**Kick-off memo: wheat imaging platform**

A crop research station walks its trial plots with hand-held cameras, and no two passes match. It wants a self-propelled, high-clearance platform that straddles a plot and images the wheat from above. An operator walks behind with a radio controller. We expect two a year. The station's own workshop has a saw, drill, lathe, small mill and welder, and must be able to repair it. Cost matters moderately: a middle-priced research tool.

**Crop and cameras**
- Plots are up to 1.8 m wide and wheat 0.9 m tall. Wheels keep to the paths.
- Instruments: a six-lens array (68 x 116 mm in plan), two colour cameras, a thermal camera, a spectrometer (110 x 175 x 44 mm) with a skyward diffuser, and an air probe. Allow 5 kg more.
- Cameras look straight down, at least 0.4 m ahead of the tyres. Their height is set from 1.9 to 2.4 m above ground, and their position 150 mm to either side. These settings change about once per field.
- A 13-inch laptop rides along.

**Driving**
- 1.2 m/s, and a 10° slope of soft soil when laden.
- It turns on the spot, and drives sideways to the next plot.
- It stands on that slope without power, yet can be pushed home when dead.
- Four hours' work at 250 W average, from the station's 48 V chargers.

**Loads and weather**
- A rut may strike any wheel with 1000 N at hub height, along or across the rows. Uneven ground also pushes each hub outward with 250 N.
- Electrical housings: IP54.

**Safety and transport**
- Emergency stops within reach of the person behind. No single fault in the stop circuit may keep it driving.
- At most 2.55 m wide with wheels straight, the road limit on our trailer.
- Aim for 180 kg without the extra payload.

---

**What the plot fixes**

1. **A portal on four wheels.** The wheels stand 2250 mm apart across the plot and 1112 mm along it. Between the axle ends 2.05 m stays free for a 1.8 m plot. Three wheels would sit on any ground without rocking, but the tipping line would then pass 270 mm from the middle instead of 556, with the cameras hanging out ahead. Four rigid legs are steadier. The price is that on rough soil one diagonal carries nearly everything, about 1130 N on its heavier wheel.

2. **Every wheel steers and drives.** Skid steering is simpler, but it drags tyres sideways: 0.7 x 1130 N = 790 N, and 1.0 kN m in a post at each turn. That is a rut strike every time, and it still cannot drive sideways. Each fork therefore turns ±100° in use, with steel stop pins at ±105° to protect the hub's lead.

**Posts without braces**

3. **Thick posts, thin rails.** The lower truss bolt is 995 mm above the hub, so a 1000 N strike brings 995 N m. The posts are 50 x 8 mm tube in 6061-T6. Less the 16 mm bolt holes, the section modulus is 11.8 cm³: 84 MPa of 240. At the low rail's weld 775 N m gives under 50 MPa, where welded alloy allows about 96. A 3 mm wall would reach 93 MPa there. The rails keep 3 mm.

4. **No weld at the worst section.** Bolt sleeves in the posts are pressed in after welding. Welded sleeves would cut the allowable at the truss bolt to 96 MPa, against 84 present. Two welded side frames and two welded trusses bolt together. The truss ends are also 8 mm tube, because the bolts pull on their faces.

**A leg that takes the knock**

5. **Kingpin in two 6207 bearings, 179 mm apart.** The strike puts 1000 x 445 / 179 = 2.5 kN on the upper and 3.5 kN on the lower. The 35 mm kingpin sees 445 N m, or 106 MPa; it is 42CrMo4, turned and ground. Two 8 mm dowels locate each leg on its post. The lower takes 1000 x 625 / 180 = 3.5 kN in shear, or 69 MPa.

6. **Steel fork.** Two 8 mm S355 arms, 90 mm wide at the crown, share a sideways strike: 500 N x 324 mm on 960 mm³ is 169 MPa of 355, with the axle taken as a hinge.

7. **Steering by worm.** Turning the heavier wheel on the spot asks 0.7 x 1130 N x 0.05 m = 40 N m. A 1.4 N m motor through 60:1 at 55 % gives 46; the gearbox is rated at 45. The worm holds the angle without a brake. A slip clutch at 60 N m spares its teeth, and an absolute encoder on the kingpin keeps the true angle through a slip. Because the worm holds, a dead platform would roll only the way its wheels point. A socket in the rear end of the motor's shaft therefore takes the 4 mm key that also releases the brakes. With the isolator off, 15 turns swing a wheel by 90°. Turned slowly by hand, the worm gives only some 35 %, so they take about 40 / (60 x 0.35) = 1.9 N m. The key comes with the platform.

8. **Geared hub motors.** The laden 210 kg on 10° of soft soil needs 600 N, or 42 N m a wheel at 280 mm radius. The hub gives 2.2 x 22.5 x 0.9 = 44.5, and is rated at 44. A central motor would need a driveline through each steering axis. The 2 N m spring brake gives 45 N m at the wheel, nearly twice what standing on an even slope needs. A screw in the axle releases it for pushing, and a switch then blocks driving.

**Cameras ahead of the tyres**

9. **Mast, boom and cross rail.** Cameras under the bridge would be simple to carry, but cannot look ahead of the wheels. The mast stands on the front truss, and the boom holds the pod 819 mm ahead of it. With 7.7 kg at 0.79 m and, on the safe side, all the other 5.1 kg at the rail's 0.70 m, the 35 x 3 mm boom carries at most 95 N m at its root: 25 MPa, where its weld allows about 96.

10. **Height by hand.** A powered lift adds mass for a setting changed once per field. The sleeve runs on PTFE pads; those that take the boom's tilt, at the top rear and the bottom front, are 255 mm apart in height. With friction of 0.1, raising 12.8 kg takes up to 126 N x (1 + 2 x 0.1 x 0.8 / 0.255) = 205 N. Bare aluminium at 0.4 would more than double that. A knob clamps the boom, and its sprung pin drops into mast holes every 35 mm if someone lets go.

11. **Sideways shift.** The pod's carriage lies on slot profile and travels 190 mm left and 200 mm right, seen from the front. An acetal bar behind the rail keeps it on while the knobs are slack.

**Power, stops and leads**

12. **Battery low on the left.** 48 V x 25 Ah = 1200 Wh, or 4.8 h at 250 W. The side cabinets sit on a panel at the rails' inner face, which saves width.

13. **Two stop channels.** Both rear buttons act on two relays in series. Either relay drops the contactor, disables the motor drivers and closes the brakes, so a welded contactor does not keep it driving.

14. **Leads follow the rails.** The hub's lead coils loosely round the kingpin and runs down inside the fork to a plug. The sensor leads hang in free loops, cut for the highest boom with the pod at either stop.

**Making two a year**

No shape earns a mould or die at this volume.
- Tubes and slot profile: sawn and drilled. Side frames and trusses: TIG welded.
- Bearing blocks, spines and gearbox adapters: milled, because they carry seats and fits.
- Kingpins, spacers, bolt sleeves and slide pads: turned.
- Fork plates: laser-cut, welded and powder-coated.
- Cases, covers, panel and pod: laser-cut and folded 5052 sheet. Covers overlap the cases and press foam on a return lip.
- Encoder hoods: printed in PA12.
- Bought: hub motors, wheels, gearboxes, steering motors, drivers, battery, mast cabinet, sensors and fasteners.

**Putting it together**

1. Weld side frames and trusses in a jig; press in the post sleeves.
2. Build each leg on the bench, from spine to wheel.
3. Bolt the trusses between the side frames, then the legs to the posts.
4. Mount panel, deck, battery, side cabinets and stop stations.
5. Add the mast cabinet, then mast, boom, rail and pod.
6. Lay the cables with the boom at its top stop; test both stop channels and the brake release switches; zero the steering.

For service, a wheel comes off with two axle nuts, one lead clamp and one plug.

**Check against the memo**

| Target | Verdict |
|---|---|
| Wheat 0.9 m, plot 1.8 m | Met: 2.05 m between axle ends; lowest cable over the plot at about 1.06 m |
| Cameras 1.9 to 2.4 m | Range met: colour lenses from 1.68 to 2.73 m. Setting it missed: at 2.4 m the knob is 2.35 m up, out of reach from the ground |
| 0.4 m ahead of tyres | Met: 0.46 m at the rearmost lens; they look straight down as drawn, their tilt under load has to be worked out |
| 150 mm each way | Met: 190 and 200 mm, set with the boom at its lowest, where the knobs are 1.8 m up |
| Instruments, laptop, 5 kg more | Met for the instruments, the laptop and boom stress. Missed for the mount of the extra 5 kg: its place has to be worked out, with a free view down and clear of the pod's travel and leads |
| 1.2 m/s | Met: 245°/s at 280 mm radius |
| 10° soft slope | Not shown on even ground: 42 of 44 N m, with the soil's drag estimated; to be tested for drag and heat, and on rough slopes. Missed on paper there, where two wheels carry nearly all: these need 600 x 0.28 / 2 = 84 N m each, and more with the added mass of hubs and winch, so the hub motors must be stronger; their mass, current and width between the fork arms have to be worked out |
| Turn on the spot, drive sideways | Angle met: ±100°. Torque met on paper, 40 of 45 N m with the tyre's grip estimated; to be tested on soil |
| Stand without power, push when dead | Standing: met on even ground; to be tested on rough slopes, firm ones too, where two wheels carry nearly all. There the slope pulls with 210 x 9.81 x sin 10° = 358 N, and two brakes hold 2 x 45 / 0.28 = 321 N; soft soil's drag of 600 - 358 = 242 N more than covers the rest. Firm ground's drag may not, so wheel chocks must be added. The stronger hubs must keep this brake torque, because more could tip it in a stop. Pushing: effort not shown; level soft soil takes those 242 N plus the released hubs' drag, which has to be measured. The worms hold the wheels' angle, and the 4 mm key turns them at the steering motors' shafts with about 1.9 N m |
| 4 h at 250 W, 48 V | Met when new: 4.8 h; under 83 % of its capacity the pack must be replaced. Whether the chargers suit lithium has to be asked |
| 1000 N strike; 250 N outward | Met for posts (84 of 240 MPa), kingpins (106 of about 650, if bought tempered) and forks (169 of 355); the bolted faces of the truss ends are to be tested. The outward push is a quarter of that |
| IP54 | To be tested for legs and cabinets. Not shown for battery, network box, laptop, remote control and instruments: these must be bought to IP54 or get covers |
| Stops in reach, single fault | Reach met: buttons 1.4 m up, 0.24 m ahead of the rear tyres' backs. Single fault met in the circuit; to be tested |
| Width 2.55 m | Met: 2.48 m |
| 180 kg | Missed: about 205 kg with cables. Will the station accept that, plus stronger hubs and a winch? |
| Repair in the station's workshop | Partly met: sawn, drilled, turned, milled and welded parts; laser-cut, printed and ground ones, and the circuit boards, must be ordered; one spare of each comes with every platform |
| Middle price | Not costed: parts, outside work and hours have to be priced before release |

These weak spots remain:
- The thick posts and four complete drive legs cost the extra mass; the station's answer is still out.
- A wheel stopped dead at full speed would still bend a post: a bumper switch on each fork must brake the platform first, which takes 0.24 m from full speed, and has to be worked out.
- The loaded boom is heavy to raise, and is better lifted before the extra payload goes on. Lifting it from a step I don't accept, for fear of a fall or a dropped boom: a braked hand winch must raise it from the ground, and clamp and pin must be worked from there too; how has to be worked out.
- Cable loops hang lower than the bridge's 1.2 m, but 0.16 m above the wheat.

Open points, not yet in the model that follows:
- Its release waits for the boom's winch and clamp, for the hubs' motors and for the forks' bumper switches.
- The mount for the extra 5 kg must be drawn before release too; the chocks and any covers against rain can follow before delivery.

design.py (build123d, millimetres) builds the pieces and their assembly, and ends with product, the parts list, where each made piece names the folder of its shop programs. Part 1 of 5:

FILE: design.py
"""High-clearance wheat imaging platform: a portal on four steered wheels, with a camera pod on a mast and boom.

x runs across the plot, the platform drives toward -y, z is up.
"""

import math
from collections import namedtuple

from build123d import *


UP, DOWN, RIGHT, LEFT, BACK, FRONT = (0, 0, 1), (0, 0, -1), (1, 0, 0), (-1, 0, 0), (0, 1, 0), (0, -1, 0)
SIDES = (-1, 1)
STAND = (Align.CENTER, Align.CENTER, Align.MIN)
HANG = (Align.CENTER, Align.CENTER, Align.MAX)

# ---------------------------------------------------------------- standard sizes
PITCH = {3: 0.5, 4: 0.7, 5: 0.8, 6: 1, 8: 1.25, 10: 1.5, 12: 1.75, 16: 1.5}  # M16 is fine
TAP_DRILL = {3: 2.5, 4: 3.3, 5: 4.2, 6: 5, 8: 6.8, 10: 8.5, 12: 10.2, 16: 14.5}
CLEAR = {3: 3.4, 4: 4.5, 5: 5.5, 6: 6.6, 8: 9, 10: 11}
SINK = {4: 9.2, 8: 18.2}  # countersinks for ISO 10642
CAP_HEAD = {3: (5.5, 2.5), 4: (7, 3), 5: (8.5, 4), 6: (10, 5), 8: (13, 6)}  # ISO 4762: head, key
BUTTON_HEAD = {3: (5.7, 2), 4: (7.6, 2.5), 5: (9.5, 3), 6: (10.5, 4), 8: (14, 5)}  # ISO 7380: head, key
HEX_HEAD = {8: (13, 5.3), 10: (16, 6.4)}  # ISO 4017: across flats, height
NUT = {4: (7, 3.2, 5), 8: (13, 6.8, 9.2), 10: (16, 8.4, 11.4)}  # across flats, height, height with nylon insert
WASHER = {8: (8.4, 16, 1.6), 10: (10.5, 20, 2)}  # ISO 7089
WIDE_WASHER = (6.4, 18, 1.6)  # ISO 7093 M6
PIN_FIT = 0.02  # holes for ISO 2338 pins are reamed so much under size to press, or over size to slip
REAM_STOCK = 0.2  # and drilled so much smaller first
CLINCH = {4: (5.4, 7.9), 5: (6.4, 8.7)}  # self-clinching nut: shank, body
NYLON_WASHER, BONDED_SEAL = (4.3, 9, 0.8), (8.7, 14, 1)  # seal the heads of M4 and M8 screws
STANDOFF_D, STANDOFF_H, STUD_D, STUD_L = 4.2, 10, 4, 12
GLAND = {12: (15, 21, 7), 16: (19, 23, 10), 20: (25, 27, 13), 25: (33, 38, 13)}  # by thread: across flats, height, thickest cable
SPLIT_THREAD = 20  # of the split glands: their 20.3 hole passes a USB-A or an RJ45 plug
GLAND_THREAD, GLAND_PLAY, LOCKNUT_H = 9, 0.3, 5
BUTTON_THREAD, BUTTON_HOLE = 22, 22.3  # IEC 60947-5-1 panel hole
PROFILE, GROOVE, LIP, GROOVE_DEEP, GROOVE_WIDE = 40, 8.2, 4.5, 12.2, 20  # slot profile 40 x 40, groove 8
CORE_HOLE, CORE_THREAD, VOID, VOID_AT = 6.8, 22, 6.5, 15
BRACKET, BRACKET_T, BRACKET_HOLE = 40, 5, 24

# A round hole: its mouth, the way in, its diameter (a thread's major diameter), its depth, and what is done to it.
Bore = namedtuple("Bore", "at into d depth kind sink")


def drilled(spots, into, d, depth, sink=0):
    return [Bore(at, into, d, depth, "drilled", sink) for at in spots]


def tapped(spots, into, d, depth, blind=False):
    return [Bore(at, into, d, depth, "blind" if blind else "tapped", 0) for at in spots]


def reamed(spots, into, d, depth, blind=False):
    return [Bore(at, into, d, depth, "seat" if blind else "reamed", 0) for at in spots]


def drill_depth(hole):
    """A blind thread is drilled three pitches deeper than it is tapped."""
    return hole.depth + 3 * PITCH[hole.d] if hole.kind == "blind" else hole.depth


def corners(x, y):
    return [(a * x, b * y) for b in SIDES for a in SIDES]


def circle_of(radius, count, start=0):
    turns = [math.radians(start + 360 * k / count) for k in range(count)]
    return [(radius * math.cos(a), radius * math.sin(a)) for a in turns]


def at_height(spots, z):
    return [(x, y, z) for x, y in spots]


# ---------------------------------------------------------------- frame
TUBE, TUBE_WALL, POST_WALL, TUBE_CORNER = 50, 3, 8, 1
FRAME_W, FRAME_L, FRAME_TOP = 2300, 1000, 1450
TRUSS_H, LOW_RAIL_TOP, LEG_BOTTOM, LEG_TOP = 250, 1055, 645, 925
POST_X, POST_Y, POST_L = (FRAME_W - TUBE) / 2, (FRAME_L - TUBE) / 2, FRAME_TOP - LEG_BOTTOM
TRUSS_L, TRUSS_Z, LOW_RAIL_L = FRAME_W - 2 * TUBE, FRAME_TOP - TRUSS_H / 2, FRAME_L - 2 * TUBE
TRUSS_BOTTOM = FRAME_TOP - TRUSS_H
TRUSS_END_WALL = POST_WALL  # the truss bolts pull on the faces of the truss ends, so these are cut from the posts' tube
CRUSH_D, WELD_CHAMFER = {8: 14, 10: 18}, 1.5  # sleeves keep the M8 and M10 bolts from crushing the tubes
# A rut strike across the portal, 1000 N at the axle, bends a post with 995 N m at the lower truss bolt: 84 of 240 MPa. To keep that temper,
POST_SLEEVE_D, POST_SLEEVE_PRESS = 16, 0.05
TRUSS_BOLTS = [TRUSS_Z + s * 50 for s in SIDES]
LEG_BOLTS = (672, 850)
BLOCK_H = 40  # bearing blocks
BLOCK_Z = (725, LEG_TOP - BLOCK_H / 2)  # their middles
LEG_DOWEL_D, LEG_DOWEL_L = 8, 20  # a dowel behind each block locates the leg on its post, and takes 3.5 kN of that strike in shear
HANGER_BOLTS = (100, 215, 330)  # y of the bolts that stand up from the left top rail
BATTERY_BOLTS, PANEL_BOLT = (10, 160, 310), -380
CARRIER_X, CARRIER_L = 180, 980
BATTEN_L, BATTEN_W, BATTEN_H, BATTEN_BOLTS, BATTEN_SCREWS = 460, 30, 15, 300, 410
SIDE_BATTEN_Y, FRONT_BATTEN_X = -230, -850
SIDE_DECK_BOLTS = [SIDE_BATTEN_Y + s * BATTEN_BOLTS / 2 for s in SIDES]
FRONT_DECK_BOLTS = [FRONT_BATTEN_X + s * BATTEN_BOLTS / 2 for s in SIDES]
TRUSS_VENT_X, TRUSS_VENT_D = 153, 9
LOW_RAIL_VENT_Y, LOW_RAIL_VENT_D = -100, 4  # under each low side rail: it vents the tube while it is welded, and then drains it
# An emergency stop station at each end of the rear top rail faces the operator
STOP_BOX_X, STOP_BOX, STOP_BASE_H, STOP_WALL, STOP_FIX, STOP_INSERT = 980, (68, 68, 53), 27, 2.5, (27, 20), 12
STOP_BOX_Z = FRAME_TOP - TUBE / 2 - STOP_FIX[1]
STOP_BOLTS = [end * STOP_BOX_X + s * STOP_FIX[0] for end in SIDES for s in SIDES]
STOP_BOX_HOLES = (tapped(at_height(corners(*STOP_FIX), 0), UP, 4, STOP_INSERT)
                  + [hole for s in SIDES for hole in tapped([(s * STOP_BOX[0] / 2, 0, STOP_BASE_H / 2)], (-s, 0, 0), 16, GLAND_THREAD)])

POST_HOLES = (reamed([(0, -TUBE / 2, z - LEG_BOTTOM) for z in LEG_BOLTS], BACK, POST_SLEEVE_D, TUBE)
              + reamed([(-TUBE / 2, 0, z - LEG_BOTTOM) for z in TRUSS_BOLTS], RIGHT, POST_SLEEVE_D, TUBE))
POST_DOWELS = reamed([(0, -TUBE / 2, z - LEG_BOTTOM) for z in BLOCK_Z], BACK, LEG_DOWEL_D + PIN_FIT, POST_WALL)
TOP_RAIL_HOLES = drilled([(0, y, TUBE / 2) for y in (*SIDE_DECK_BOLTS, *HANGER_BOLTS)], DOWN, CRUSH_D[8], TUBE)
LOW_RAIL_HOLES = drilled([(0, y, TUBE / 2) for y in (PANEL_BOLT, *BATTERY_BOLTS)], DOWN, CRUSH_D[8], TUBE)
LOW_RAIL_VENT = drilled([(0, LOW_RAIL_VENT_Y, -TUBE / 2)], UP, LOW_RAIL_VENT_D, TUBE_WALL)
TRUSS_TOP_HOLES = drilled([(x, 0, TUBE / 2) for x in FRONT_DECK_BOLTS], DOWN, CRUSH_D[8], TUBE)
TRUSS_LOW_HOLES = drilled([(s * CARRIER_X, 0, TUBE / 2) for s in SIDES], DOWN, CRUSH_D[8], TUBE)
TRUSS_END_HOLES = drilled([(TUBE / 2, 0, z - TRUSS_Z) for z in TRUSS_BOLTS], LEFT, CRUSH_D[10], TUBE)
TRUSS_VENTS = drilled([(s * TRUSS_VENT_X, -TUBE / 2, 0) for s in SIDES], BACK, TRUSS_VENT_D, TUBE_WALL)
REAR_RAIL_HOLES = [hole for s in SIDES for hole in drilled([(x, s * TUBE / 2, 0) for x in STOP_BOLTS], (0, -s, 0), CLEAR[4], TUBE_WALL)]

# ---------------------------------------------------------------- leg: about its kingpin, with the post at +y
KINGPIN_AHEAD = 56  # from the post's face
KINGPIN_Y = FRAME_L / 2 + KINGPIN_AHEAD
STEER_RANGE = 105  # to the stop pins; the controller keeps 5 short of them
LEG_W, LEG_H, SIDE_T = 136, LEG_TOP - LEG_BOTTOM, 4
BLOCK_W, BLOCK_D = LEG_W - 2 * SIDE_T, 88  # bearing blocks
BEARING_BORE, BEARING_D, BEARING_W = 35, 72, 17  # ball bearing 6207
SEAT_D, SEAT_DEEP, SHOULDER_D, LEAD_IN = BEARING_D - 0.03, 29, 62, 0.5  # seat N7, shoulder's bore H8
SEAL_BORE, SEAL_W = 42, 8  # shaft seals DIN 3760: 42 x 72 x 8 under the lower bearing, 45 x 62 x 8 over it
LOWER_BEARING_Z = BLOCK_Z[0] - BLOCK_H / 2 + SEAT_DEEP - BEARING_W
UPPER_BEARING_Z = LEG_TOP - SEAT_DEEP
SPACER_D, SPACER_BORE, SPACER_L = 45, 35.2, UPPER_BEARING_Z - LOWER_BEARING_Z - BEARING_W
SPINE_W, SPINE_T, SPINE_SCREW_X, SPINE_PLAY = 100, 15, 38, 0.1
SPINE_GROOVE = SPINE_T - (KINGPIN_AHEAD - BLOCK_D / 2)
DOWEL_D, DOWEL_L, DOWEL_X, DOWEL_DEEP = 6, 20, 24, 9  # a dowel in each block holds the two bearing seats in line
STOP_PIN_D, SPINE_PIN_L, SPINE_PIN_DEEP, CROWN_PIN_L = 8, 35, 14, 30  # the steering's hard stop
STOP_PIN_R = KINGPIN_AHEAD - SPINE_T / 2
STOP_PIN_TURN = math.radians(STEER_RANGE) + 2 * math.asin(STOP_PIN_D / 2 / STOP_PIN_R)
CROWN_PINS = [(s * STOP_PIN_R * math.sin(STOP_PIN_TURN), STOP_PIN_R * math.cos(STOP_PIN_TURN)) for s in SIDES]
SIDE_SCREW_Y, BOX_SCREW_X = 15, 38
NOTCH_DEEP, NOTCH_FROM, NOTCH_TO, NOTCH_LOW = 30, 805, 850, 700
GEARBOX_SCREW, GEARBOX_SCREWS = 6, [(x, s * 32) for x in (-57, 32) for s in SIDES]
ADAPTER_T, ADAPTER_SPIGOT, ADAPTER_BORE, ADAPTER_PLAY = 8, SEAT_DEEP - BEARING_W, 48, 0.1
GEARBOX_Z, GEARBOX_H, GEARBOX_LEFT, GEARBOX_HALF = LEG_TOP + ADAPTER_T, 71, 71, 50  # worm gearbox size 40
GEARBOX_SPIGOT, SPIGOT_H, WORM_OFFSET, WORM_RATIO = 60, 2.5, 40, 60
GEARBOX_POCKET = (84, 25, 3)  # two in each end of the case, with a rib between them
WORM_Z = GEARBOX_Z + GEARBOX_H / 2
PLATE_LEFT, PLATE_HALF, PLATE_CORNER = BLOCK_W / 2, 44, 6  # of the plates under and over the gearbox
MOTOR_FACE, MOTOR_D, MOTOR_L = 70, 76, 95
MOTOR_FLANGE, MOTOR_PCD, MOTOR_SHAFT, MOTOR_SHAFT_L, MOTOR_KEY = 80, 65, 9, 20, 3  # IEC 56 B14
WHEEL_FACE, WORM_R, WORM_BEARING, HOLLOW_SHAFT = 18, 9, 24, 30  # the worm wheel lies between the cheeks of its slip clutch
OIL_ROOM, OIL_WALL = 70, 14
MOTOR_BORE, MOTOR_GAP_D, MOTOR_STACK = 68, 40, (20, 70)
HAND_SOCKET = (CAP_HEAD[5][1], 8)  # in the rear end of the motor's shaft: the brake release's key steers a dead wheel
ENCODER_PLATE_T, ENCODER_HOLE, ENCODER_EARS, ENCODER_EAR_T = 5, HOLLOW_SHAFT + 2, [(0, -27), (0, 27)], 4
ENCODER_Z = GEARBOX_Z + GEARBOX_H + ENCODER_PLATE_T
HUB_SCREW_Z = 16  # the set screw of the encoder's hub
ENCODER_HUB_HOLE = tapped([(8, 0, HUB_SCREW_Z)], LEFT, 3, 4)
HOOD_H, HOOD_WALL, HOOD_SUNK, HOOD_SCREWS = 35, 2.5, 5.3, [(-33, 0), (33, 0)]
HOOD_RIM, HOOD_RIM_H, HOOD_GLAND = 6, 4, (13, -PLATE_HALF, 16)
CORD_D, CORD_GROOVE, CORD_DEEP, CORD_LOOP, CORD_CORNER = 3, 3.2, 2, 2 * PLATE_HALF - HOOD_RIM, 6  # sponge cord in the rim, squeezed by a third

# Kingpin
FLANGE_D, FLANGE_T, FLANGE_PCD, PILOT_D, PILOT_L = 80, 14, 60, 20, 6
CROWN_TOP, SLIP = 616, 0.02  # the bearing seat is ground to g6
CLIP_GROOVE_D, CLIP_GROOVE_W, CLIP_T = 33, 1.6, 1.5  # circlip DIN 471 35 x 1.5
SHIM_D, SHIM_T = 45, 0.5  # shim DIN 988, picked from 0.1 to 1 so that the kingpin keeps 0.1 of end play
CLIP_Z = UPPER_BEARING_Z + BEARING_W + SHIM_T
DRIVE_D, DRIVE_FROM, STUB_D, KINGPIN_TOP = 18, 920, 10, ENCODER_Z + 20
KEY_W, KEY_L, KEY_SUNK, KEY_HUB = 6, 50, 3.5, 2.8  # key DIN 6885 A 6 x 6 x 50
COIL_R = 31  # of the hub cable round the neck
FORK_SCREWS = circle_of(FLANGE_PCD / 2, 4, 45)

# Fork and wheel
WHEEL_D, TYRE_W, RIM_D = 560, 70, 432  # tyre 2.50-17
AXLE_Z, HUB_W, AXLE_THREAD, AXLE_FLATS, AXLE_D, AXLE_END = WHEEL_D / 2, 135, 14, 10, 17, 92
CROWN_W, CROWN_D, CROWN_T, CROWN_CORNER = 172, 104, 12, 10
ARM_T, ARM_TOP, ARM_END, ARM_L, SLOT_PLAY = 8, 90, 28, CROWN_TOP - CROWN_T - AXLE_Z, 0.2
SHELL_D, SHELL_BORE, SHELL_HALF, GEAR_ROOM, SHELL_FLANGE, WEB_T, WHEEL_SCREWS = 150, 135, 45, 170, 220, 12, circle_of(101, 6)
SUN_R, PLANET_AT, PLANET_SMALL, RING_GEAR_D, MESH = 11, 47, 8, 130, 0.15  # stepped planets
HUB_RATIO = (PLANET_AT - SUN_R) / SUN_R * (PLANET_AT + PLANET_SMALL) / PLANET_SMALL
HALL_MIDDLE, HALL_PITCH = 40, 24  # the Hall sensors stand two thirds of a pole pair apart, the middle one over a tooth
RELEASE_GAP, RELEASE_THREAD, RELEASE_TIP = 2, 14, 20.5  # the brake's release screw
SPIDER_TOP, LEAD_WAY_Z = 20, 28  # the stator's spider, and the cross hole by which the lead enters the hub
RELEASE_SWITCH, RELEASE_SWITCH_X, RELEASE_LEVER = (6.5, 12.8, 5.8), 24, (3, 0.3)  # on the spider; its lever reaches through the axle to the screw's tip
# The hub's lead runs up the inside of the fork, where the arm shields it from the crop
LEAD_EXIT, LEAD_BORE, LEAD_HOLE, LEAD_HOLE_D = 63, 7.2, (53, -35), 15
CLIP_REACH, CLIP_RISE, CLIP_FOOT, CLIP_HEIGHTS = 12, 7.5, 1.6, (90, 205)
HUB_PLUG, HUB_PLUG_Z, PLUG_LUG_Z = (14, 70), 148, 160  # the plug between the clips, and the lug on its upper half

BLOCK_TOP_HOLES = tapped(at_height(GEARBOX_SCREWS, BLOCK_H), DOWN, GEARBOX_SCREW, 13, blind=True)
BLOCK_EDGE_HOLES = (
    tapped([(s * SPINE_SCREW_X, BLOCK_D / 2, BLOCK_H / 2) for s in SIDES], FRONT, 8, 15, blind=True)
    + tapped([(s * BOX_SCREW_X, -BLOCK_D / 2, BLOCK_H / 2) for s in SIDES], BACK, 5, 12, blind=True)
    + tapped([(BLOCK_W / 2, s * SIDE_SCREW_Y, BLOCK_H / 2) for s in SIDES], LEFT, 6, 14, blind=True)
    + tapped([(-BLOCK_W / 2, s * SIDE_SCREW_Y, BLOCK_H / 2) for s in SIDES], RIGHT, 6, 14, blind=True))
BLOCK_DOWEL = reamed([(DOWEL_X, BLOCK_D / 2, BLOCK_H / 2)], FRONT, DOWEL_D + PIN_FIT, DOWEL_DEEP, blind=True)
BLOCK_DOWEL_PILOT = drilled([BLOCK_DOWEL[0].at], FRONT, DOWEL_D - REAM_STOCK, DOWEL_DEEP + 1)  # room for the reamer's lead
DOWELS = [(s * DOWEL_X, z) for s, z in zip(SIDES, BLOCK_Z)]
SPINE_DOWELS = reamed([(z - LEG_BOTTOM, -x, SPINE_T - SPINE_GROOVE) for x, z in DOWELS], DOWN, DOWEL_D - PIN_FIT, SPINE_T - SPINE_GROOVE)
SPINE_LEG_DOWELS = reamed([(z - LEG_BOTTOM, 0, SPINE_T - SPINE_GROOVE) for z in BLOCK_Z], DOWN, LEG_DOWEL_D - PIN_FIT, SPINE_T - SPINE_GROOVE)
SPINE_PIN_HOLE = reamed([(0, 0, SPINE_T / 2)], RIGHT, STOP_PIN_D - PIN_FIT, SPINE_PIN_DEEP, blind=True)
SPINE_SCREWS = [(s * SPINE_SCREW_X, z) for z in BLOCK_Z for s in SIDES]
SPINE_HOLES = (drilled([(z - LEG_BOTTOM, x, SPINE_T - SPINE_GROOVE) for x, z in SPINE_SCREWS], DOWN, CLEAR[8], SPINE_T - SPINE_GROOVE)
               + tapped([(z - LEG_BOTTOM, 0, SPINE_T) for z in LEG_BOLTS], DOWN, 10, SPINE_T))
SIDE_SCREWS = [(s * SIDE_SCREW_Y, z) for z in BLOCK_Z for s in SIDES]
ADAPTER_HOLES = drilled(at_height(GEARBOX_SCREWS, 0), UP, CLEAR[GEARBOX_SCREW], ADAPTER_T)
ENCODER_PLATE_HOLES = (tapped(at_height(ENCODER_EARS, ENCODER_PLATE_T), DOWN, 3, ENCODER_PLATE_T)
                       + tapped(at_height(HOOD_SCREWS, ENCODER_PLATE_T), DOWN, 4, ENCODER_PLATE_T))
KINGPIN_HOLES = tapped(at_height(FORK_SCREWS, 0), UP, 8, FLANGE_T)
CROWN_HOLES = drilled(at_height(FORK_SCREWS, CROWN_T), DOWN, CLEAR[8], CROWN_T)
CROWN_PILOT = reamed([(0, 0, CROWN_T)], DOWN, PILOT_D, CROWN_T)
CROWN_PIN_HOLES = reamed(at_height(CROWN_PINS, CROWN_T), DOWN, STOP_PIN_D - PIN_FIT, CROWN_T)
ARM_HOLES = tapped([(CLIP_REACH, z, ARM_T) for z in (*CLIP_HEIGHTS, PLUG_LUG_Z)], DOWN, 5, ARM_T)
RELEASE_HOLE = tapped([(0, 0, -AXLE_END)], UP, 5, RELEASE_THREAD)

# ---------------------------------------------------------------- folded cases: x across, y up, z from the back to the face
# Each is a welded tub with a return lip all round. A pan-shaped cover overlaps it, and presses a frame of foam squarely onto that lip.
SHEET, BEND_R, CORNER_PLAY = 2, 2, 0.5
GASKET_T, GASKET_W, GASKET_GAP = 3, 20, 2  # foam tape round each cover, squeezed by a third
LIP_W, EAR, RELIEF, SKIRT, COVER_PLAY = 10, 21, 2, 14, 2
COVER_SCREW_IN, LIP_NUT_D = 14, 7.1  # clinch standoffs M4 in the lip's four ears hold the cover at the gasket's gap
BOARD_T, BOARD_CORNER, BOARD_HOLE, BOARD_EDGE = 1.6, 3, 3.2, 5
# A case lists its fixing holes, the middle and size of its board, its studs, its ports as (end, x, z, hole), the vent in each side
# as (along, z, thread), the glands in its back, and the posts under its board's middle. The two sides are alike, so one vent lies low and the other high.
Case = namedtuple("Case", "w h d mounts board_at board studs ports vent back posts", defaults=[None, (), ()])

SOCKET_H, SOCKET_IN = 8, 16  # keyed sockets of the bought units
DRIVER_AT, DRIVER, DRIVER_STUDS, DRIVER_SOCKET = [(-29, 8), (29, 8)], (56, 110, 32), 50, 34  # steering, wheel
GLAND_X, LEG_GLANDS_Z, LEG_SOCKET_Z = 44, (24, 52), 81  # glands of the encoder and the steering motor, and the supply's socket
LEG_SOCKET_D, LEG_SOCKET_H, LEG_PLUG_H, LEG_HYBRID_BORE = 20, 15, 55, 9
HUB_GLAND = (46, -100)
LEG_PLUGS = {"steering": (-28, 12), "supply": (-6, 12), "wheel": (16, 12), "brake": (33, 12)}  # on the board
LEG_CASE = Case(
    LEG_W, LEG_H - 2 * SHEET, 110, [(s * BOX_SCREW_X, z - LEG_BOTTOM - LEG_H / 2) for z in BLOCK_Z for s in SIDES], (-11, -85), (90, 60),
    [(x, y + s * DRIVER_STUDS) for x, y in DRIVER_AT for s in SIDES],
    [*[(1, GLAND_X, z, 16 + GLAND_PLAY) for z in LEG_GLANDS_Z], (1, GLAND_X, LEG_SOCKET_Z, LEG_SOCKET_D + GLAND_PLAY)], (-112, 22, 12), [HUB_GLAND])
FACE_PLATE, FACE_PLATE_UP = (58, 156, 2), 13

CONTACTOR_AT, CONTACTOR, CONTACTOR_STUDS, CONTACTOR_POLE, CONTACTOR_POST = (-58, 64), (44, 84, 62), 36, 15, 16
CONTROLLER_AT, CONTROLLER, CONTROLLER_STUDS = (0, 72), (56, 100, 34), 44
CONVERTER_AT, CONVERTER, CONVERTER_STUDS = (58, 64), (44, 84, 26), 36
CONTROL_PARTS = [(CONTACTOR_AT, CONTACTOR_STUDS), (CONTROLLER_AT, CONTROLLER_STUDS), (CONVERTER_AT, CONVERTER_STUDS)]
POWER_PLUGS = {  # on the board
    "battery": (-58, -41), "contactor": (-58, -15), "rear left": (-28, -45), "rear right": (0, -45), "front right": (28, -45), "front left": (56, -45),
    "mast": (60, 26), "converter": (17, 26), "controller": (20, 50), "stop": (-26, 50), "coil": (-60, 50)}
LOW_GLANDS = {"battery": (-58, 118), "rear left": (-28, 78), "rear right": (0, 118), "front right": (28, 78), "front left": (56, 118), "mast": (68, 78)}
TOP_GLANDS = {"battery status": (-55, 70), "stop": (-10, 70), "network": (35, 70)}
AERIAL_AT, AERIAL_H, AERIAL_THREAD, LOUVRE = (74, 76), 35, 12, (52, 52, 8)
CONTROL_GLANDS = [(-1, *at) for at in LOW_GLANDS.values()] + [(1, *at) for at in TOP_GLANDS.values()]
CONTROL_CASE = Case(
    190, 270, 150, corners(50, 115), (0, -48), (160, 130), [(x, y + s * far) for (x, y), far in CONTROL_PARTS for s in SIDES],
    [*[(*port, 16 + GLAND_PLAY) for port in CONTROL_GLANDS], (1, *AERIAL_AT, AERIAL_THREAD + GLAND_PLAY)], (95, 42, 25), posts=[(12, -22), (42, 42)])
CONTROL_AT = (-270, 1238)  # y, z of its middle

FITTING_X, FITTING_Z = (55, 0, -55), 49
FITTING_DEEP, SOCKET_DEEP, STOP_DEEP, ISOLATOR_D = 50, 28, 47, 44
ISOLATOR_NECK, SPINDLE, SPINDLE_TOP, GRIP_SCREW_Z = 8, 8, 22, 25
SPINDLE_HOLE = tapped([(0, 0, SPINDLE_TOP)], DOWN, 3, 9)
SWITCH_GLANDS = [(1, -58, 62), (-1, -27, 20)]  # battery, link to the control cabinet
SWITCH_CASE = Case(
    175, 165, 100, corners(62, 55), None, None, [],
    [(-1, x, FITTING_Z, BUTTON_HOLE) for x in FITTING_X] + [(*port, 16 + GLAND_PLAY) for port in SWITCH_GLANDS])
SWITCH_AT = (232, 1240)

PANEL_T, PANEL_R, PANEL_FROM, PANEL_TO, PANEL_FLANGE = 3, 3, -440, 380, 48
PANEL_SHIM, PANEL_SLOT = (35, 35, 3), 13  # shims, picked to suit, and slots in the top flange take up the welded frame's tolerance
PANEL_X, PANEL_H = -FRAME_W / 2 + TUBE, FRAME_TOP - TUBE - PANEL_SHIM[2] - LOW_RAIL_TOP  # its inner face, its height
PANEL_HANGS, PANEL_UNDER = (*SIDE_DECK_BOLTS, *HANGER_BOLTS), LOW_RAIL_TOP + PANEL_H - PANEL_T  # the bolts through its top flange, and that flange's underside
PANEL_Y, PANEL_Z = (PANEL_FROM + PANEL_TO) / 2, LOW_RAIL_TOP + PANEL_H / 2
BATTERY_W, BATTERY_FROM, BATTERY_TO, BATTERY_H, BATTERY_NOSE = 100, -65, 345, 90, 60
POWER_SOCKET, STATUS_SOCKET = (-BATTERY_W / 2 - SOCKET_H, 280, -20), (-22, BATTERY_TO + SOCKET_H, -30)  # their mouths, on the battery

# ---------------------------------------------------------------- deck
DECK_W, DECK_L, DECK_T, DECK_CORNER = 550, 510, 18, 8
DECK_X, DECK_Y, DECK_Z = (DECK_W - FRAME_W) / 2, (DECK_L - FRAME_L) / 2, FRAME_TOP + BATTEN_H
DECK_TOP = DECK_Z + DECK_T
DECK_BOLTS = [(-POST_X, y) for y in SIDE_DECK_BOLTS] + [(x, -POST_Y) for x in FRONT_DECK_BOLTS]
DECK_FIXINGS = ([(-POST_X, SIDE_BATTEN_Y + s * BATTEN_SCREWS / 2) for s in SIDES]
                + [(FRONT_BATTEN_X + s * BATTEN_SCREWS / 2, -POST_Y) for s in SIDES])
LAPTOP_AT, LAPTOP, LID_H, LID_T, LAPTOP_SCREWS = (-998, -190), (298, 290, 28), 233, 18, [(-70, 0), (70, 0)]
KNUCKLE_X, KNUCKLE_W, LID_AXIS = 105, 40, (12 - LAPTOP[1] / 2, LAPTOP[2] + LID_T / 2 + 0.5)
NETWORK_AT, NETWORK_BOX, NETWORK_SCREWS = (-733, -320), (222, 200, 42), [(-70, 0), (70, 0)]
RJ45, RJ45_L, RJ45_DEEP, RJ45_PITCH, RJ45_AT = 15, 50, 14, 22, (-10, 26)  # y, z of the middle socket
NETWORK_INLET, NETWORK_INLET_L = (-75, 20), 12  # y, z of its M12 power socket
REMOTE_AT = (-725, -110)
DECK_SCREWS = [(cx + x, cy + y) for (cx, cy), spots in ((LAPTOP_AT, LAPTOP_SCREWS), (NETWORK_AT, NETWORK_SCREWS)) for x, y in spots]
DECK_HOLES = (drilled([(x - DECK_X, y - DECK_Y, DECK_T) for x, y in DECK_FIXINGS], DOWN, CLEAR[6], DECK_T)
              + drilled([(x - DECK_X, y - DECK_Y, DECK_T) for x, y in DECK_SCREWS], DOWN, CLEAR[5], DECK_T))
BATTEN_HOLES = (drilled([(s * BATTEN_BOLTS / 2, 0, BATTEN_H) for s in SIDES], DOWN, CLEAR[8], BATTEN_H, SINK[8])
                + tapped([(s * BATTEN_SCREWS / 2, 0, BATTEN_H) for s in SIDES], DOWN, 6, BATTEN_H))

# ---------------------------------------------------------------- mast cabinet and its stand
CARRIER_TOP = TRUSS_BOTTOM + TUBE + PROFILE
UPRIGHT_Y, UPRIGHT_L, BAR_Z, BAR_L = -295, 645, (1503, 1839), 2 * CARRIER_X + PROFILE
CABINET, CABINET_WALL, CABINET_BACK, DOOR_T = (286, 390, 132), 3, 5, 18
CABINET_Y, CABINET_Z = UPRIGHT_Y + 1.5 * PROFILE, sum(BAR_Z) / 2
CABINET_SCREWS, DOOR_SCREWS = corners(95, (BAR_Z[1] - BAR_Z[0]) / 2), corners(132, 184)
CABINET_GLANDS, CABINET_GLAND_Z, INLET_X = (-105, -55, -5, 45), 60, 20  # x in the cabinet, which faces +y
COMPUTER_AT, COMPUTER, COMPUTER_SCREWS = (0, 30), (180, 150, 56), 68
SUPPLY_AT, SEAT_H = (-70, -105), 8
CARRIER_HOLES = drilled([(0, y, PROFILE / 2) for y in (-POST_Y, UPRIGHT_Y, POST_Y)], DOWN, CLEAR[8], PROFILE)
UPRIGHT_HOLES = drilled([(0, -PROFILE / 2, z - CARRIER_TOP) for z in BAR_Z], BACK, CLEAR[8], PROFILE)
CORE_TAP = tapped([(0, 0, 0)], UP, 8, CORE_THREAD)

# ---------------------------------------------------------------- mast, boom and pod
MAST, MAST_WALL, MAST_BOTTOM, MAST_TOP = 40, 5, 1108, 2835
SLEEVE, SLEEVE_WALL, SOCKET_WALL, SOCKET_TOP, FOOT_T, DRAIN = 50, 3, 4, 1470, 3, 8
BUFFER, BUFFER_HOLE, BUFFER_T = 54, MAST + 1, 10  # a rubber collar on the socket, 80 Shore A, takes the boom at its lowest
# The sleeve runs on eight PTFE pads, faced to suit once it is welded
GLIDE_D, GLIDE_T, GLIDE_CHAMFER, GLIDE_HOLE, GLIDE_PRESS, GLIDE_IN = 28, 1.8, 1, 6, 0.08, 16
SOCKET_Y = -(FRAME_L + SLEEVE) / 2
MAST_Y = SOCKET_Y - (SLEEVE - MAST) / 2 + SOCKET_WALL  # pressed against the socket's front wall
SLEEVE_Y = MAST_Y + (SLEEVE - MAST) / 2 - SLEEVE_WALL - GLIDE_T  # the knob draws its front pads against the mast
NUT_PLATE_W, NUT_PLATE_T, NUT_PLATE_TOP, PRESSURE_Z, PRESSURE_L = 80, 15, 1440, (1150, 1355), 90
SLEEVE_BOTTOM, SLEEVE_TOP, KNOB_Z, BOSS_D, BOSS_L, BOSS_CHAMFER = 2145, 2432, 2300, 38, 23, 1
# The knob's bush is screwed home in the boss. The star turns a clamp screw in it, which a collar stops after one turn, so only a pull draws the pin.
KNOB_THREAD, KNOB_STUD, KNOB_HEX, KNOB_STAR = 16, 17, (22, 10), (63, 50)
KNOB_OUT = SLEEVE_Y + SLEEVE / 2 + BOSS_L - MAST_Y - MAST / 2  # from the mast's back to the boss's end
CLAMP_THREAD, CLAMP_PITCH, CLAMP_SLACK, CLAMP_COLLAR = 12, 1, 1, (16, 4, 3)  # the collar's diameter, its height in the hexagon and its thickness
CLAMP_TURN = 360 * CLAMP_SLACK / CLAMP_PITCH
# The sprung pin drops into a row of holes of twice its size in the mast's back, and lands on their lower edge. A boom that is let go reaches 0.64 m/s
# in one pitch, which gives the pin 8.6 mm or 13 ms
INDEX_PIN, INDEX_HOLE, INDEX_PITCH, INDEX_DEEP, INDEX_PULL, INDEX_PLAY = 8, 16, 35, 6, 8, 0.25
LIFT_RANGE = [SOCKET_TOP + BUFFER_T - SLEEVE_BOTTOM, 11 * INDEX_PITCH]
MAST_STOP_Z = SLEEVE_TOP + LIFT_RANGE[1] + CAP_HEAD[4][0] / 2
SHOE_D, SHOE_T, SHOE_BORE, SHOE_ROOM, SHOE_EYE = 24, 6, 25, 5, 8.5  # spreads the knob's thrust on the mast, from a recess in the boss
BOOM, BOOM_WALL, BOOM_TOP, BOOM_TIP = 35, 3, 2412, -1270
BOOM_ROOT = SLEEVE_Y - SLEEVE / 2
GUSSET_OUT, GUSSET_DOWN, GUSSET_T, GUSSET_NIP, GUSSET_X = 115, 110, 3, 6, 11
SADDLE_W, SADDLE_D, SADDLE_T, SADDLE_BOLT = 96, 36, 8, 33
RAIL_L, RAIL_Y, RAIL_Z = 920, -1252, BOOM_TOP + SADDLE_T + PROFILE / 2
RAIL_TOP, ROD_X, ROD_L = RAIL_Z + PROFILE / 2, -425, 238
CAP_T, DIFFUSER_X, DIFFUSER_L, FERRULE_L, FIBRE_PORT = 6, -13, 50, 12, (35, 16)
SPECTROMETER, SPECTROMETER_Y, TRAY, STRAP_W, STRAP_SCREW_X = (110, 175, 44), -680, (164, 110, 4), 30, 71
PAD_T, PAD_SQUEEZE = 3, 0.5
STRAP_H = SPECTROMETER[2] + PAD_T - PAD_SQUEEZE  # inside
POD, POD_TRAVEL = (350, 135, 62), 200
HEM_HOLES, HEM_PITCH, HEM_D, HEM_UP = 9, 37.5, 4, 5  # along the lower edge of the pod's front wall
CARRIAGE_T, CARRIAGE_LEG, POD_KNOB_X, SLOT_BAR_L = 5, 60, 130, 300
# The carriage slides on glide tape, and a bar behind the rail keeps it from tipping off while its knobs are slack or out
TAPE_T, HOOK, HOOK_PLAY, HOOK_SCREWS = 0.5, (300, 12, 20), 0.3, (-100, 0, 100)
HOOK_Y = RAIL_Y + (PROFILE + HOOK[1]) / 2 + HOOK_PLAY
CARRIAGE_Y, CARRIAGE_Z = RAIL_Y - PROFILE / 2 - TAPE_T - CARRIAGE_T, RAIL_TOP + TAPE_T + CARRIAGE_T  # its outer corner
POD_Y, POD_TOP = CARRIAGE_Y - POD[1] / 2, CARRIAGE_Z + SHEET
POD_SCREWS = [(x, drop) for drop in (18, 50) for x in (-140, 140)]  # x, and how far under the pod's top
CAMERA_X, CAMERA, CAMERA_DROP, CAMERA_SCREWS = (-76, -16), (29, 29, 54), 7, [(0, 20), (-10, 47), (10, 47)]
CAMERA_Y, PLUG_HOLE, CAMERA_PLUG, C_MOUNT = SHEET + CAMERA[1] / 2 - POD[1] / 2, 18, 38, 25.4  # C-mount: 1 inch, 32 threads
ARRAY_X, ARRAY, ARRAY_SCREWS = -136, (68, 116, 68), corners(24, 45)
THERMAL_X, THERMAL, THERMAL_SCREWS = 82, (45, 45, 42), [(0, -15), (0, 15)]
WINDOW, OUTLET = (58, 40), (36, 22)
PROBE_X, PROBE_TOP, PROBE_L = 310, 2292, 112
COUPLER_L = 36
EYE_X, EYE_H, BLOCK_FOOT = 21, 12, 5
CABLE_BLOCKS = (PROBE_X - EYE_X, 425)
TIE_W, TIE_T, TIE_HEAD, TIE_STRAIGHT = 4.8, 1.3, (8, 5.6, 7.9), 16  # cables run straight for so far on each side of a tie
PAIR_TIE, RUN_TIE = 8.4, 12  # inside, round each of two leg cables and round three sensor leads

INDEX_Z = [KNOB_Z + lift + (INDEX_HOLE - INDEX_PIN) / 2 - INDEX_PLAY for lift in range(LIFT_RANGE[0] + INDEX_PITCH, LIFT_RANGE[1] + 1, INDEX_PITCH)]
MAST_HOLES = (tapped([(0, MAST / 2, MAST_STOP_Z - MAST_BOTTOM)], FRONT, 4, MAST_WALL)
              + drilled([(0, MAST / 2, z - MAST_BOTTOM) for z in INDEX_Z], FRONT, INDEX_HOLE, MAST_WALL))
SOCKET_HOLES = drilled([(0, SLEEVE / 2, z - MAST_BOTTOM) for z in PRESSURE_Z], FRONT, CLEAR[10], SOCKET_WALL)
NUT_PLATE_HOLES = tapped([(0, NUT_PLATE_T, z - MAST_BOTTOM) for z in PRESSURE_Z], FRONT, 10, NUT_PLATE_T)
GLIDE_HOLES = [hole for x, y, _ in (FRONT, BACK, LEFT, RIGHT)  # the upper front one lies inside the boom
               for z in (SLEEVE_BOTTOM + GLIDE_IN, BOOM_TOP - BOOM / 2 if y < 0 else SLEEVE_TOP - GLIDE_IN)
               for hole in drilled([(x * SLEEVE / 2, y * SLEEVE / 2, z - SLEEVE_BOTTOM)], (-x, -y, 0), GLIDE_HOLE, SLEEVE_WALL)]
SLEEVE_HOLES = drilled([(0, SLEEVE / 2, KNOB_Z - SLEEVE_BOTTOM)], FRONT, SHOE_BORE, SLEEVE_WALL) + GLIDE_HOLES
SHOE_HOLE = drilled([(0, 0, 0)], UP, SHOE_EYE, SHOE_T)
BOSS_HOLES = tapped([(0, 0, BOSS_L)], DOWN, KNOB_THREAD, BOSS_L - SHOE_ROOM)
RAIL_HOLES = drilled([(ROD_X, 0, PROFILE / 2)], DOWN, CLEAR[8], PROFILE)
ROD_HOLES = CORE_TAP + tapped([(0, 0, ROD_L)], DOWN, 8, CORE_THREAD)
CAP_HOLES = tapped([(DIFFUSER_X, 0, CAP_T)], DOWN, 6, CAP_T)
TRAY_HOLES = tapped([(s * STRAP_SCREW_X, 0, TRAY[2]) for s in SIDES], DOWN, 4, TRAY[2])
CARRIAGE_HOLES = (drilled([(s * POD_KNOB_X, RAIL_Y - CARRIAGE_Y, 0) for s in SIDES], DOWN, CLEAR[8], CARRIAGE_T)
                  + drilled([(x, HOOK_Y - CARRIAGE_Y, 0) for x in HOOK_SCREWS], DOWN, CLEAR[4], CARRIAGE_T)
                  + drilled([(x, CARRIAGE_T, SHEET - drop) for x, drop in POD_SCREWS], FRONT, CLEAR[4], CARRIAGE_T, SINK[4]))
HOOK_HOLES = tapped([(x, 0, 0) for x in HOOK_SCREWS], DOWN, 4, HOOK[2])
SHIFT_RANGE = [ROD_X + PROFILE / 2 + BRACKET + POD[0] / 2, POD_TRAVEL]


# ================================================================ features that many pieces share
def facing(at, way, along=None):
    """A place whose z points that way, and whose x lies along the other."""
    return Plane(at, x_dir=along, z_dir=way).location


def drill(holes):
    for hole in holes:
        with Locations(facing(hole.at, hole.into)):
            Cylinder(hole.d / 2, hole.depth, align=STAND, mode=Mode.SUBTRACT)
            if hole.kind == "blind":
                Cylinder(TAP_DRILL[hole.d] / 2, drill_depth(hole), align=STAND, mode=Mode.SUBTRACT)
            if hole.sink:
                Cone(hole.sink / 2, hole.d / 2, (hole.sink - hole.d) / 2, align=STAND, mode=Mode.SUBTRACT)


def square_tube(plane, size, wall, length):
    with BuildSketch(plane) as section:
        RectangleRounded(size, size, TUBE_CORNER)
        Rectangle(size - 2 * wall, size - 2 * wall, mode=Mode.SUBTRACT)
    extrude(section.sketch, amount=length)


def mitre(at, outward):
    split(bisect_by=Plane(at, z_dir=outward), keep=Keep.BOTTOM)


def slot_profile(plane, length):
    half, floor = PROFILE / 2, PROFILE / 2 - GROOVE_DEEP
    side = [(half, GROOVE / 2), (half - LIP, GROOVE / 2), (half - LIP, GROOVE_WIDE / 2), (half - LIP - 2, GROOVE_WIDE / 2), (floor, GROOVE / 2)]
    with BuildSketch(plane) as section:
        RectangleRounded(PROFILE, PROFILE, 3)
        with PolarLocations(0, 4):
            Polygon(*side, *[(x, -y) for x, y in reversed(side)], align=None, mode=Mode.SUBTRACT)
        with Locations(*corners(VOID_AT, VOID_AT)):
            Rectangle(VOID, VOID, mode=Mode.SUBTRACT)
        Circle(CORE_HOLE / 2, mode=Mode.SUBTRACT)
    extrude(section.sketch, amount=length)


def flange(at, out, width, rise, t=SHEET, r=BEND_R, way=UP):
    """A right-angled bend and its flange. "at" lies where the outer faces of base and flange would meet."""
    with BuildSketch(Plane(at, x_dir=out, z_dir=Vector(out).cross(Vector(way)))) as section:
        with Locations((-r - t, r + t)):
            Circle(r + t)
            Circle(r, mode=Mode.SUBTRACT)
            Rectangle(r + t, r + t, align=(Align.MIN, Align.MAX), mode=Mode.INTERSECT)
        with Locations((0, r + t)):
            Rectangle(t, rise - r - t, align=(Align.MAX, Align.MIN))
    extrude(section.sketch, amount=width / 2, both=True)


def turned(*outline, mode=Mode.ADD):
    """A half section of (radius, z) corners, revolved about z."""
    with BuildSketch(Plane.XZ) as section:
        Polygon(*outline, align=None)
    revolve(section.sketch, axis=Axis.Z, mode=mode)


def ring(bore, outside, low, high, mode=Mode.ADD):
    turned((bore / 2, low), (outside / 2, low), (outside / 2, high), (bore / 2, high), mode=mode)


def hexagon(flats, low, high, mode=Mode.ADD):
    with BuildSketch(Plane.XY.offset(low)) as section:
        RegularPolygon(flats / 2, 6, major_radius=False)
    extrude(section.sketch, amount=high - low, mode=mode)


def slab(size, corner, at=(0, 0, 0), mode=Mode.ADD):
    with BuildSketch(Plane(at)) as plan:
        RectangleRounded(size[0], size[1], corner)
    extrude(plan.sketch, amount=size[2], mode=mode)


def pan(w, d, h, top=0):
    """A folded tray, open below, with relieved corners."""
    bend = BEND_R + SHEET
    with Locations((0, 0, top)):
        Box(w - 2 * bend, d - 2 * bend, SHEET, align=HANG)
    for s in SIDES:
        flange((0, s * d / 2, top), (0, s, 0), w - 2 * (bend + CORNER_PLAY), h, way=DOWN)
        flange((s * w / 2, 0, top), (s, 0, 0), d - 2 * (bend + CORNER_PLAY), h, way=DOWN)
    with Locations(*at_height(corners(w / 2 - bend, d / 2 - bend), top)):
        Box(2 * CORNER_PLAY, 2 * CORNER_PLAY, SHEET, align=HANG, mode=Mode.SUBTRACT)


def cover_screws(case):
    return corners(case.w / 2 - COVER_SCREW_IN, case.h / 2 - COVER_SCREW_IN)


def tub_depth(case):
    return case.d - SHEET - GASKET_GAP


def board_holes(case):
    return [*corners(case.board[0] / 2 - BOARD_EDGE, case.board[1] / 2 - BOARD_EDGE), *case.posts]


def standoffs(case):
    return [(case.board_at[0] + x, case.board_at[1] + y) for x, y in board_holes(case)] if case.board else []


def port_place(case, end, x, z, inside=0):
    """On a case's end wall, facing out; "inside" is how far it lies behind the outer face."""
    return facing((x, end * (case.h / 2 - inside), z), (0, end, 0), RIGHT)


LEG_BOX = facing((0, -BLOCK_D / 2, LEG_BOTTOM + LEG_H / 2), FRONT, RIGHT)
CONTROL_BOX = facing((PANEL_X - PANEL_T, *CONTROL_AT), LEFT, FRONT)
SWITCH_BOX = facing((PANEL_X - PANEL_T, *SWITCH_AT), LEFT, UP)
PANEL = facing((PANEL_X, PANEL_Y, PANEL_Z), LEFT, FRONT)
CASE_MOUNTS = [box * Pos(x, y) for box, case in ((CONTROL_BOX, CONTROL_CASE), (SWITCH_BOX, SWITCH_CASE)) for x, y in case.mounts]


# ================================================================ made pieces: frame
def make_post():
    with BuildPart() as post:
        square_tube(Plane.XY, TUBE, POST_WALL, POST_L)
        mitre((0, -TUBE / 2, POST_L), (0, 1, 1))
        drill(POST_HOLES + POST_DOWELS)
    return post.part


def side_top_rail(holes):
    with BuildPart() as rail:
        square_tube(Plane.XZ.offset(-FRAME_L / 2), TUBE, TUBE_WALL, FRAME_L)
        for s in SIDES:
            mitre((0, s * FRAME_L / 2, TUBE / 2), (0, s, -1))
        drill(holes)
    return rail.part


def make_left_top_rail():
    return side_top_rail(TOP_RAIL_HOLES)


def make_right_top_rail():
    return side_top_rail([])


def side_low_rail(holes):
    with BuildPart() as rail:
        square_tube(Plane.XZ.offset(-LOW_RAIL_L / 2), TUBE, TUBE_WALL, LOW_RAIL_L)
        drill(holes + LOW_RAIL_VENT)
    return rail.part


def make_left_low_rail():
    return side_low_rail(LOW_RAIL_HOLES)


def make_right_low_rail():
    return side_low_rail([])


def truss_rail(long_side, holes):
    with BuildPart() as rail:
        square_tube(Plane.YZ.offset(-TRUSS_L / 2), TUBE, TUBE_WALL, TRUSS_L)
        for s in SIDES:
            mitre((s * TRUSS_L / 2, 0, long_side * TUBE / 2), (s, 0, -long_side))
        drill(holes)
    return rail.part


def make_front_top_rail():
    return truss_rail(1, TRUSS_TOP_HOLES)


def make_rear_top_rail():
    return truss_rail(1, REAR_RAIL_HOLES)


def make_truss_low_rail():
    return truss_rail(-1, TRUSS_LOW_HOLES + TRUSS_VENTS)


def make_truss_end():
    with BuildPart() as end:
        square_tube(Plane.XY.offset(-TRUSS_H / 2), TUBE, TRUSS_END_WALL, TRUSS_H)
        for s in SIDES:
            mitre((TUBE / 2, 0, s * TRUSS_H / 2), (-1, 0, s))
        drill(TRUSS_END_HOLES)
    return end.part


def crush_sleeve(bolt):
    """Welded in at both ends. The weld fills the chamfer and is dressed flush with the tube; it is not drawn"""
    with BuildPart() as sleeve:
        ring(CLEAR[bolt], CRUSH_D[bolt], 0, TUBE)
        chamfer(sleeve.edges().filter_by(GeomType.CIRCLE).sort_by(SortBy.RADIUS)[-2:], WELD_CHAMFER)
    return sleeve.part


def make_large_crush_sleeve():
    return crush_sleeve(10)

def make_small_crush_sleeve():
    return crush_sleeve(8)


def make_post_sleeve():
    """Pressed through both walls once the side frame is welded, and dressed flush."""
    with BuildPart() as sleeve:
        ring(CLEAR[10], POST_SLEEVE_D + POST_SLEEVE_PRESS, 0, TUBE)
        chamfer(sleeve.edges().filter_by(GeomType.CIRCLE).sort_by(SortBy.RADIUS)[-2:], LEAD_IN)
    return sleeve.part


def make_panel():
    """Carries both side cabinets, between the rails of the left side frame."""
    length = PANEL_TO - PANEL_FROM
    with BuildPart() as panel:
        Box(length, PANEL_H - 2 * (PANEL_R + PANEL_T), PANEL_T, align=STAND)
        for end in SIDES:
            flange((0, end * PANEL_H / 2, 0), (0, end, 0), length, PANEL_FLANGE, PANEL_T, PANEL_R)
        drill(drilled([(PANEL_Y - y, -PANEL_H / 2, TUBE / 2) for y in (PANEL_BOLT, *BATTERY_BOLTS)], BACK, CLEAR[8], PANEL_T))
        with BuildSketch(Plane.XZ.offset(-PANEL_H / 2)):
            with Locations(*[(PANEL_Y - y, TUBE / 2) for y in PANEL_HANGS]):
                SlotOverall(PANEL_SLOT, CLEAR[8])
        extrude(amount=PANEL_T, mode=Mode.SUBTRACT)
        nuts = [(PANEL.inverse() * mount).position for mount in CASE_MOUNTS]
        drill(drilled([(at.X, at.Y, 0) for at in nuts], UP, CLINCH[5][0], PANEL_T))
    return panel.part


def make_deck():
    with BuildPart() as deck:
        slab((DECK_W, DECK_L, DECK_T), DECK_CORNER)
        drill(DECK_HOLES)
    return deck.part


def make_batten():
    with BuildPart() as batten:
        Box(BATTEN_L, BATTEN_W, BATTEN_H, align=STAND)
        drill(BATTEN_HOLES)
    return batten.part


def make_carrier():
    with BuildPart() as carrier:
        slot_profile(Plane.XZ.offset(-CARRIER_L / 2), CARRIER_L)
        drill(CARRIER_HOLES)
    return carrier.part


def make_upright():
    with BuildPart() as upright:
        slot_profile(Plane.XY, UPRIGHT_L)
        drill(UPRIGHT_HOLES + CORE_TAP)
    return upright.part


def make_cabinet_bar():
    with BuildPart() as bar:
        slot_profile(Plane.YZ.offset(-BAR_L / 2), BAR_L)
    return bar.part


# ================================================================ made pieces: leg
def make_spine():
    """Lies along x, its back on z = 0; two cross grooves and two dowels locate the bearing blocks, and two more dowels the leg on its post."""
    with BuildPart() as spine:
        Box(LEG_H, SPINE_W, SPINE_T, align=(Align.MIN, Align.CENTER, Align.MIN))
        with Locations(*[(z - LEG_BOTTOM, 0, SPINE_T) for z in BLOCK_Z]):
            Box(BLOCK_H + SPINE_PLAY, SPINE_W, SPINE_GROOVE, align=HANG, mode=Mode.SUBTRACT)
        drill(SPINE_HOLES + SPINE_DOWELS + SPINE_LEG_DOWELS + SPINE_PIN_HOLE)
    return spine.part


def make_bearing_block():
    """The seat opens upward; the lower block is the same piece turned over."""
    seat, floor = SEAT_D / 2, BLOCK_H - SEAT_DEEP
    with BuildPart() as block:
        Box(BLOCK_W, BLOCK_D, BLOCK_H, align=STAND)
        turned((0, 0), (SHOULDER_D / 2, 0), (SHOULDER_D / 2, floor), (seat, floor), (seat, BLOCK_H - LEAD_IN), (seat + LEAD_IN, BLOCK_H), (0, BLOCK_H),
               mode=Mode.SUBTRACT)
        drill(BLOCK_TOP_HOLES + BLOCK_EDGE_HOLES + BLOCK_DOWEL + BLOCK_DOWEL_PILOT)
    return block.part


def make_bearing_spacer():
    """Stands between the inner rings; the rain seal runs on it."""
    with BuildPart() as spacer:
        ring(SPACER_BORE, SPACER_D, 0, SPACER_L)
        chamfer(spacer.edges().filter_by(GeomType.CIRCLE), LEAD_IN)
    return spacer.part


def make_side_plate():
    """x runs from the kingpin toward the post, y up from the leg's underside."""
    with BuildPart() as plate:
        with BuildSketch() as flat:
            with Locations((-BLOCK_D / 2, 0)):
                Rectangle(BLOCK_D / 2 + KINGPIN_AHEAD, LEG_H, align=Align.MIN)
            for low, high in ((LEG_BOTTOM, NOTCH_LOW), (NOTCH_FROM, NOTCH_TO)):
                with Locations((KINGPIN_AHEAD - NOTCH_DEEP, low - LEG_BOTTOM)):
                    Rectangle(NOTCH_DEEP, high - low, align=Align.MIN, mode=Mode.SUBTRACT)
            fillet(flat.vertices(), 2)
            with Locations(*[(y, z - LEG_BOTTOM) for y, z in SIDE_SCREWS]):
                Circle(CLEAR[6] / 2, mode=Mode.SUBTRACT)
        extrude(amount=SIDE_T)
    return plate.part


def gearbox_plan(thickness):
    slab((PLATE_LEFT + PLATE_HALF, 2 * PLATE_HALF, thickness), PLATE_CORNER, ((PLATE_HALF - PLATE_LEFT) / 2, 0, 0))


def make_gearbox_adapter():
    """Centres the gearbox on the upper bearing's seat, and holds that bearing's outer ring down."""
    spigot, recess, floor = (BEARING_D - ADAPTER_PLAY) / 2, GEARBOX_SPIGOT / 2, ADAPTER_T - SPIGOT_H - LEAD_IN
    with BuildPart() as adapter:
        gearbox_plan(ADAPTER_T)
        turned((0, 0), (0, -ADAPTER_SPIGOT), (spigot - LEAD_IN, -ADAPTER_SPIGOT), (spigot, LEAD_IN - ADAPTER_SPIGOT), (spigot, 0))
        turned((0, -ADAPTER_SPIGOT), (ADAPTER_BORE / 2, -ADAPTER_SPIGOT), (ADAPTER_BORE / 2, floor), (recess, floor), (recess, ADAPTER_T - LEAD_IN),
               (recess + LEAD_IN, ADAPTER_T), (0, ADAPTER_T), mode=Mode.SUBTRACT)
        drill(ADAPTER_HOLES)
    return adapter.part


def make_encoder_plate():
    with BuildPart() as plate:
        gearbox_plan(ENCODER_PLATE_T)
        drill(drilled([(0, 0, 0)], UP, ENCODER_HOLE, ENCODER_PLATE_T) + drilled(at_height(GEARBOX_SCREWS, 0), UP, CLEAR[GEARBOX_SCREW], ENCODER_PLATE_T))
        drill(ENCODER_PLATE_HOLES)
    return plate.part


def make_encoder_hood():
    outer = 2 * PLATE_HALF
    with BuildPart() as hood:
        slab((outer, outer, HOOD_H), PLATE_CORNER)
        fillet(hood.edges().group_by(Axis.Z)[-1], 2)
        slab((outer - 2 * HOOD_WALL, outer - 2 * HOOD_WALL, HOOD_H - HOOD_WALL - HOOD_RIM_H), PLATE_CORNER - HOOD_WALL, (0, 0, HOOD_RIM_H), Mode.SUBTRACT)
        slab((outer - 2 * HOOD_RIM, outer - 2 * HOOD_RIM, HOOD_RIM_H), 3, mode=Mode.SUBTRACT)
        for x, y in HOOD_SCREWS:  # a column for each screw
            slab((18, 14, HOOD_H - HOOD_WALL), 1, (x + math.copysign(1, x), y, 0))
        with BuildSketch():  # groove for the cord
            for s, mode in ((1, Mode.ADD), (-1, Mode.SUBTRACT)):
                RectangleRounded(CORD_LOOP + s * CORD_GROOVE, CORD_LOOP + s * CORD_GROOVE, CORD_CORNER + s * CORD_GROOVE / 2, mode=mode)
        extrude(amount=CORD_DEEP, mode=Mode.SUBTRACT)
        screws = at_height(HOOD_SCREWS, HOOD_H)
        drill(drilled(screws, DOWN, CLEAR[4], HOOD_H) + drilled(screws, DOWN, NYLON_WASHER[1] + 1, HOOD_SUNK))
        drill(drilled([HOOD_GLAND], BACK, 12 + 2 * GLAND_PLAY, HOOD_WALL))
    return hood.part


def kingpin_outline():
    """(radius, z) from the pilot to the encoder's stub; z = 0 is the face that bears on the fork."""
    pilot, seat, drive, stub = (PILOT_D - 2 * SLIP) / 2, (BEARING_BORE - SLIP) / 2, (DRIVE_D - SLIP) / 2, STUB_D / 2
    shoulder, step, neck, top = (z - CROWN_TOP for z in (LOWER_BEARING_Z, DRIVE_FROM, ENCODER_Z - 2, KINGPIN_TOP))
    return [(pilot - 1, -PILOT_L), (pilot, 1 - PILOT_L), (pilot, 0), (FLANGE_D / 2 - 1, 0), (FLANGE_D / 2, 1), (FLANGE_D / 2, FLANGE_T - 1),
            (FLANGE_D / 2 - 1, FLANGE_T), (SEAL_BORE / 2, FLANGE_T), (SEAL_BORE / 2, shoulder - 2), (SEAL_BORE / 2 - 0.7, shoulder), (seat, shoulder),
            (seat, step - 1), (seat - 1, step), (drive + 2, step), (drive, step + 2), (drive, neck - 1), (drive - 1, neck), (stub, neck),
            (stub, top - LEAD_IN), (stub - LEAD_IN, top)]


def make_kingpin():
    outline, groove = kingpin_outline(), CLIP_Z - CROWN_TOP
    with BuildPart() as kingpin:
        turned((0, outline[0][1]), *outline, (0, outline[-1][1]))
        ring(CLIP_GROOVE_D, BEARING_D, groove, groove + CLIP_GROOVE_W, mode=Mode.SUBTRACT)
        with BuildSketch(Plane.YZ.offset(DRIVE_D / 2)):
            with Locations((0, WORM_Z - CROWN_TOP)):
                SlotOverall(KEY_L, KEY_W, rotation=90)
        extrude(amount=-KEY_SUNK, mode=Mode.SUBTRACT)
        drill(KINGPIN_HOLES)
    return kingpin.part


def make_fork_crown():
    with BuildPart() as crown:
        slab((CROWN_W, CROWN_D, CROWN_T), CROWN_CORNER)
        drill(CROWN_HOLES + CROWN_PILOT + CROWN_PIN_HOLES + drilled([(*LEAD_HOLE, 0)], UP, LEAD_HOLE_D, CROWN_T))
    return crown.part
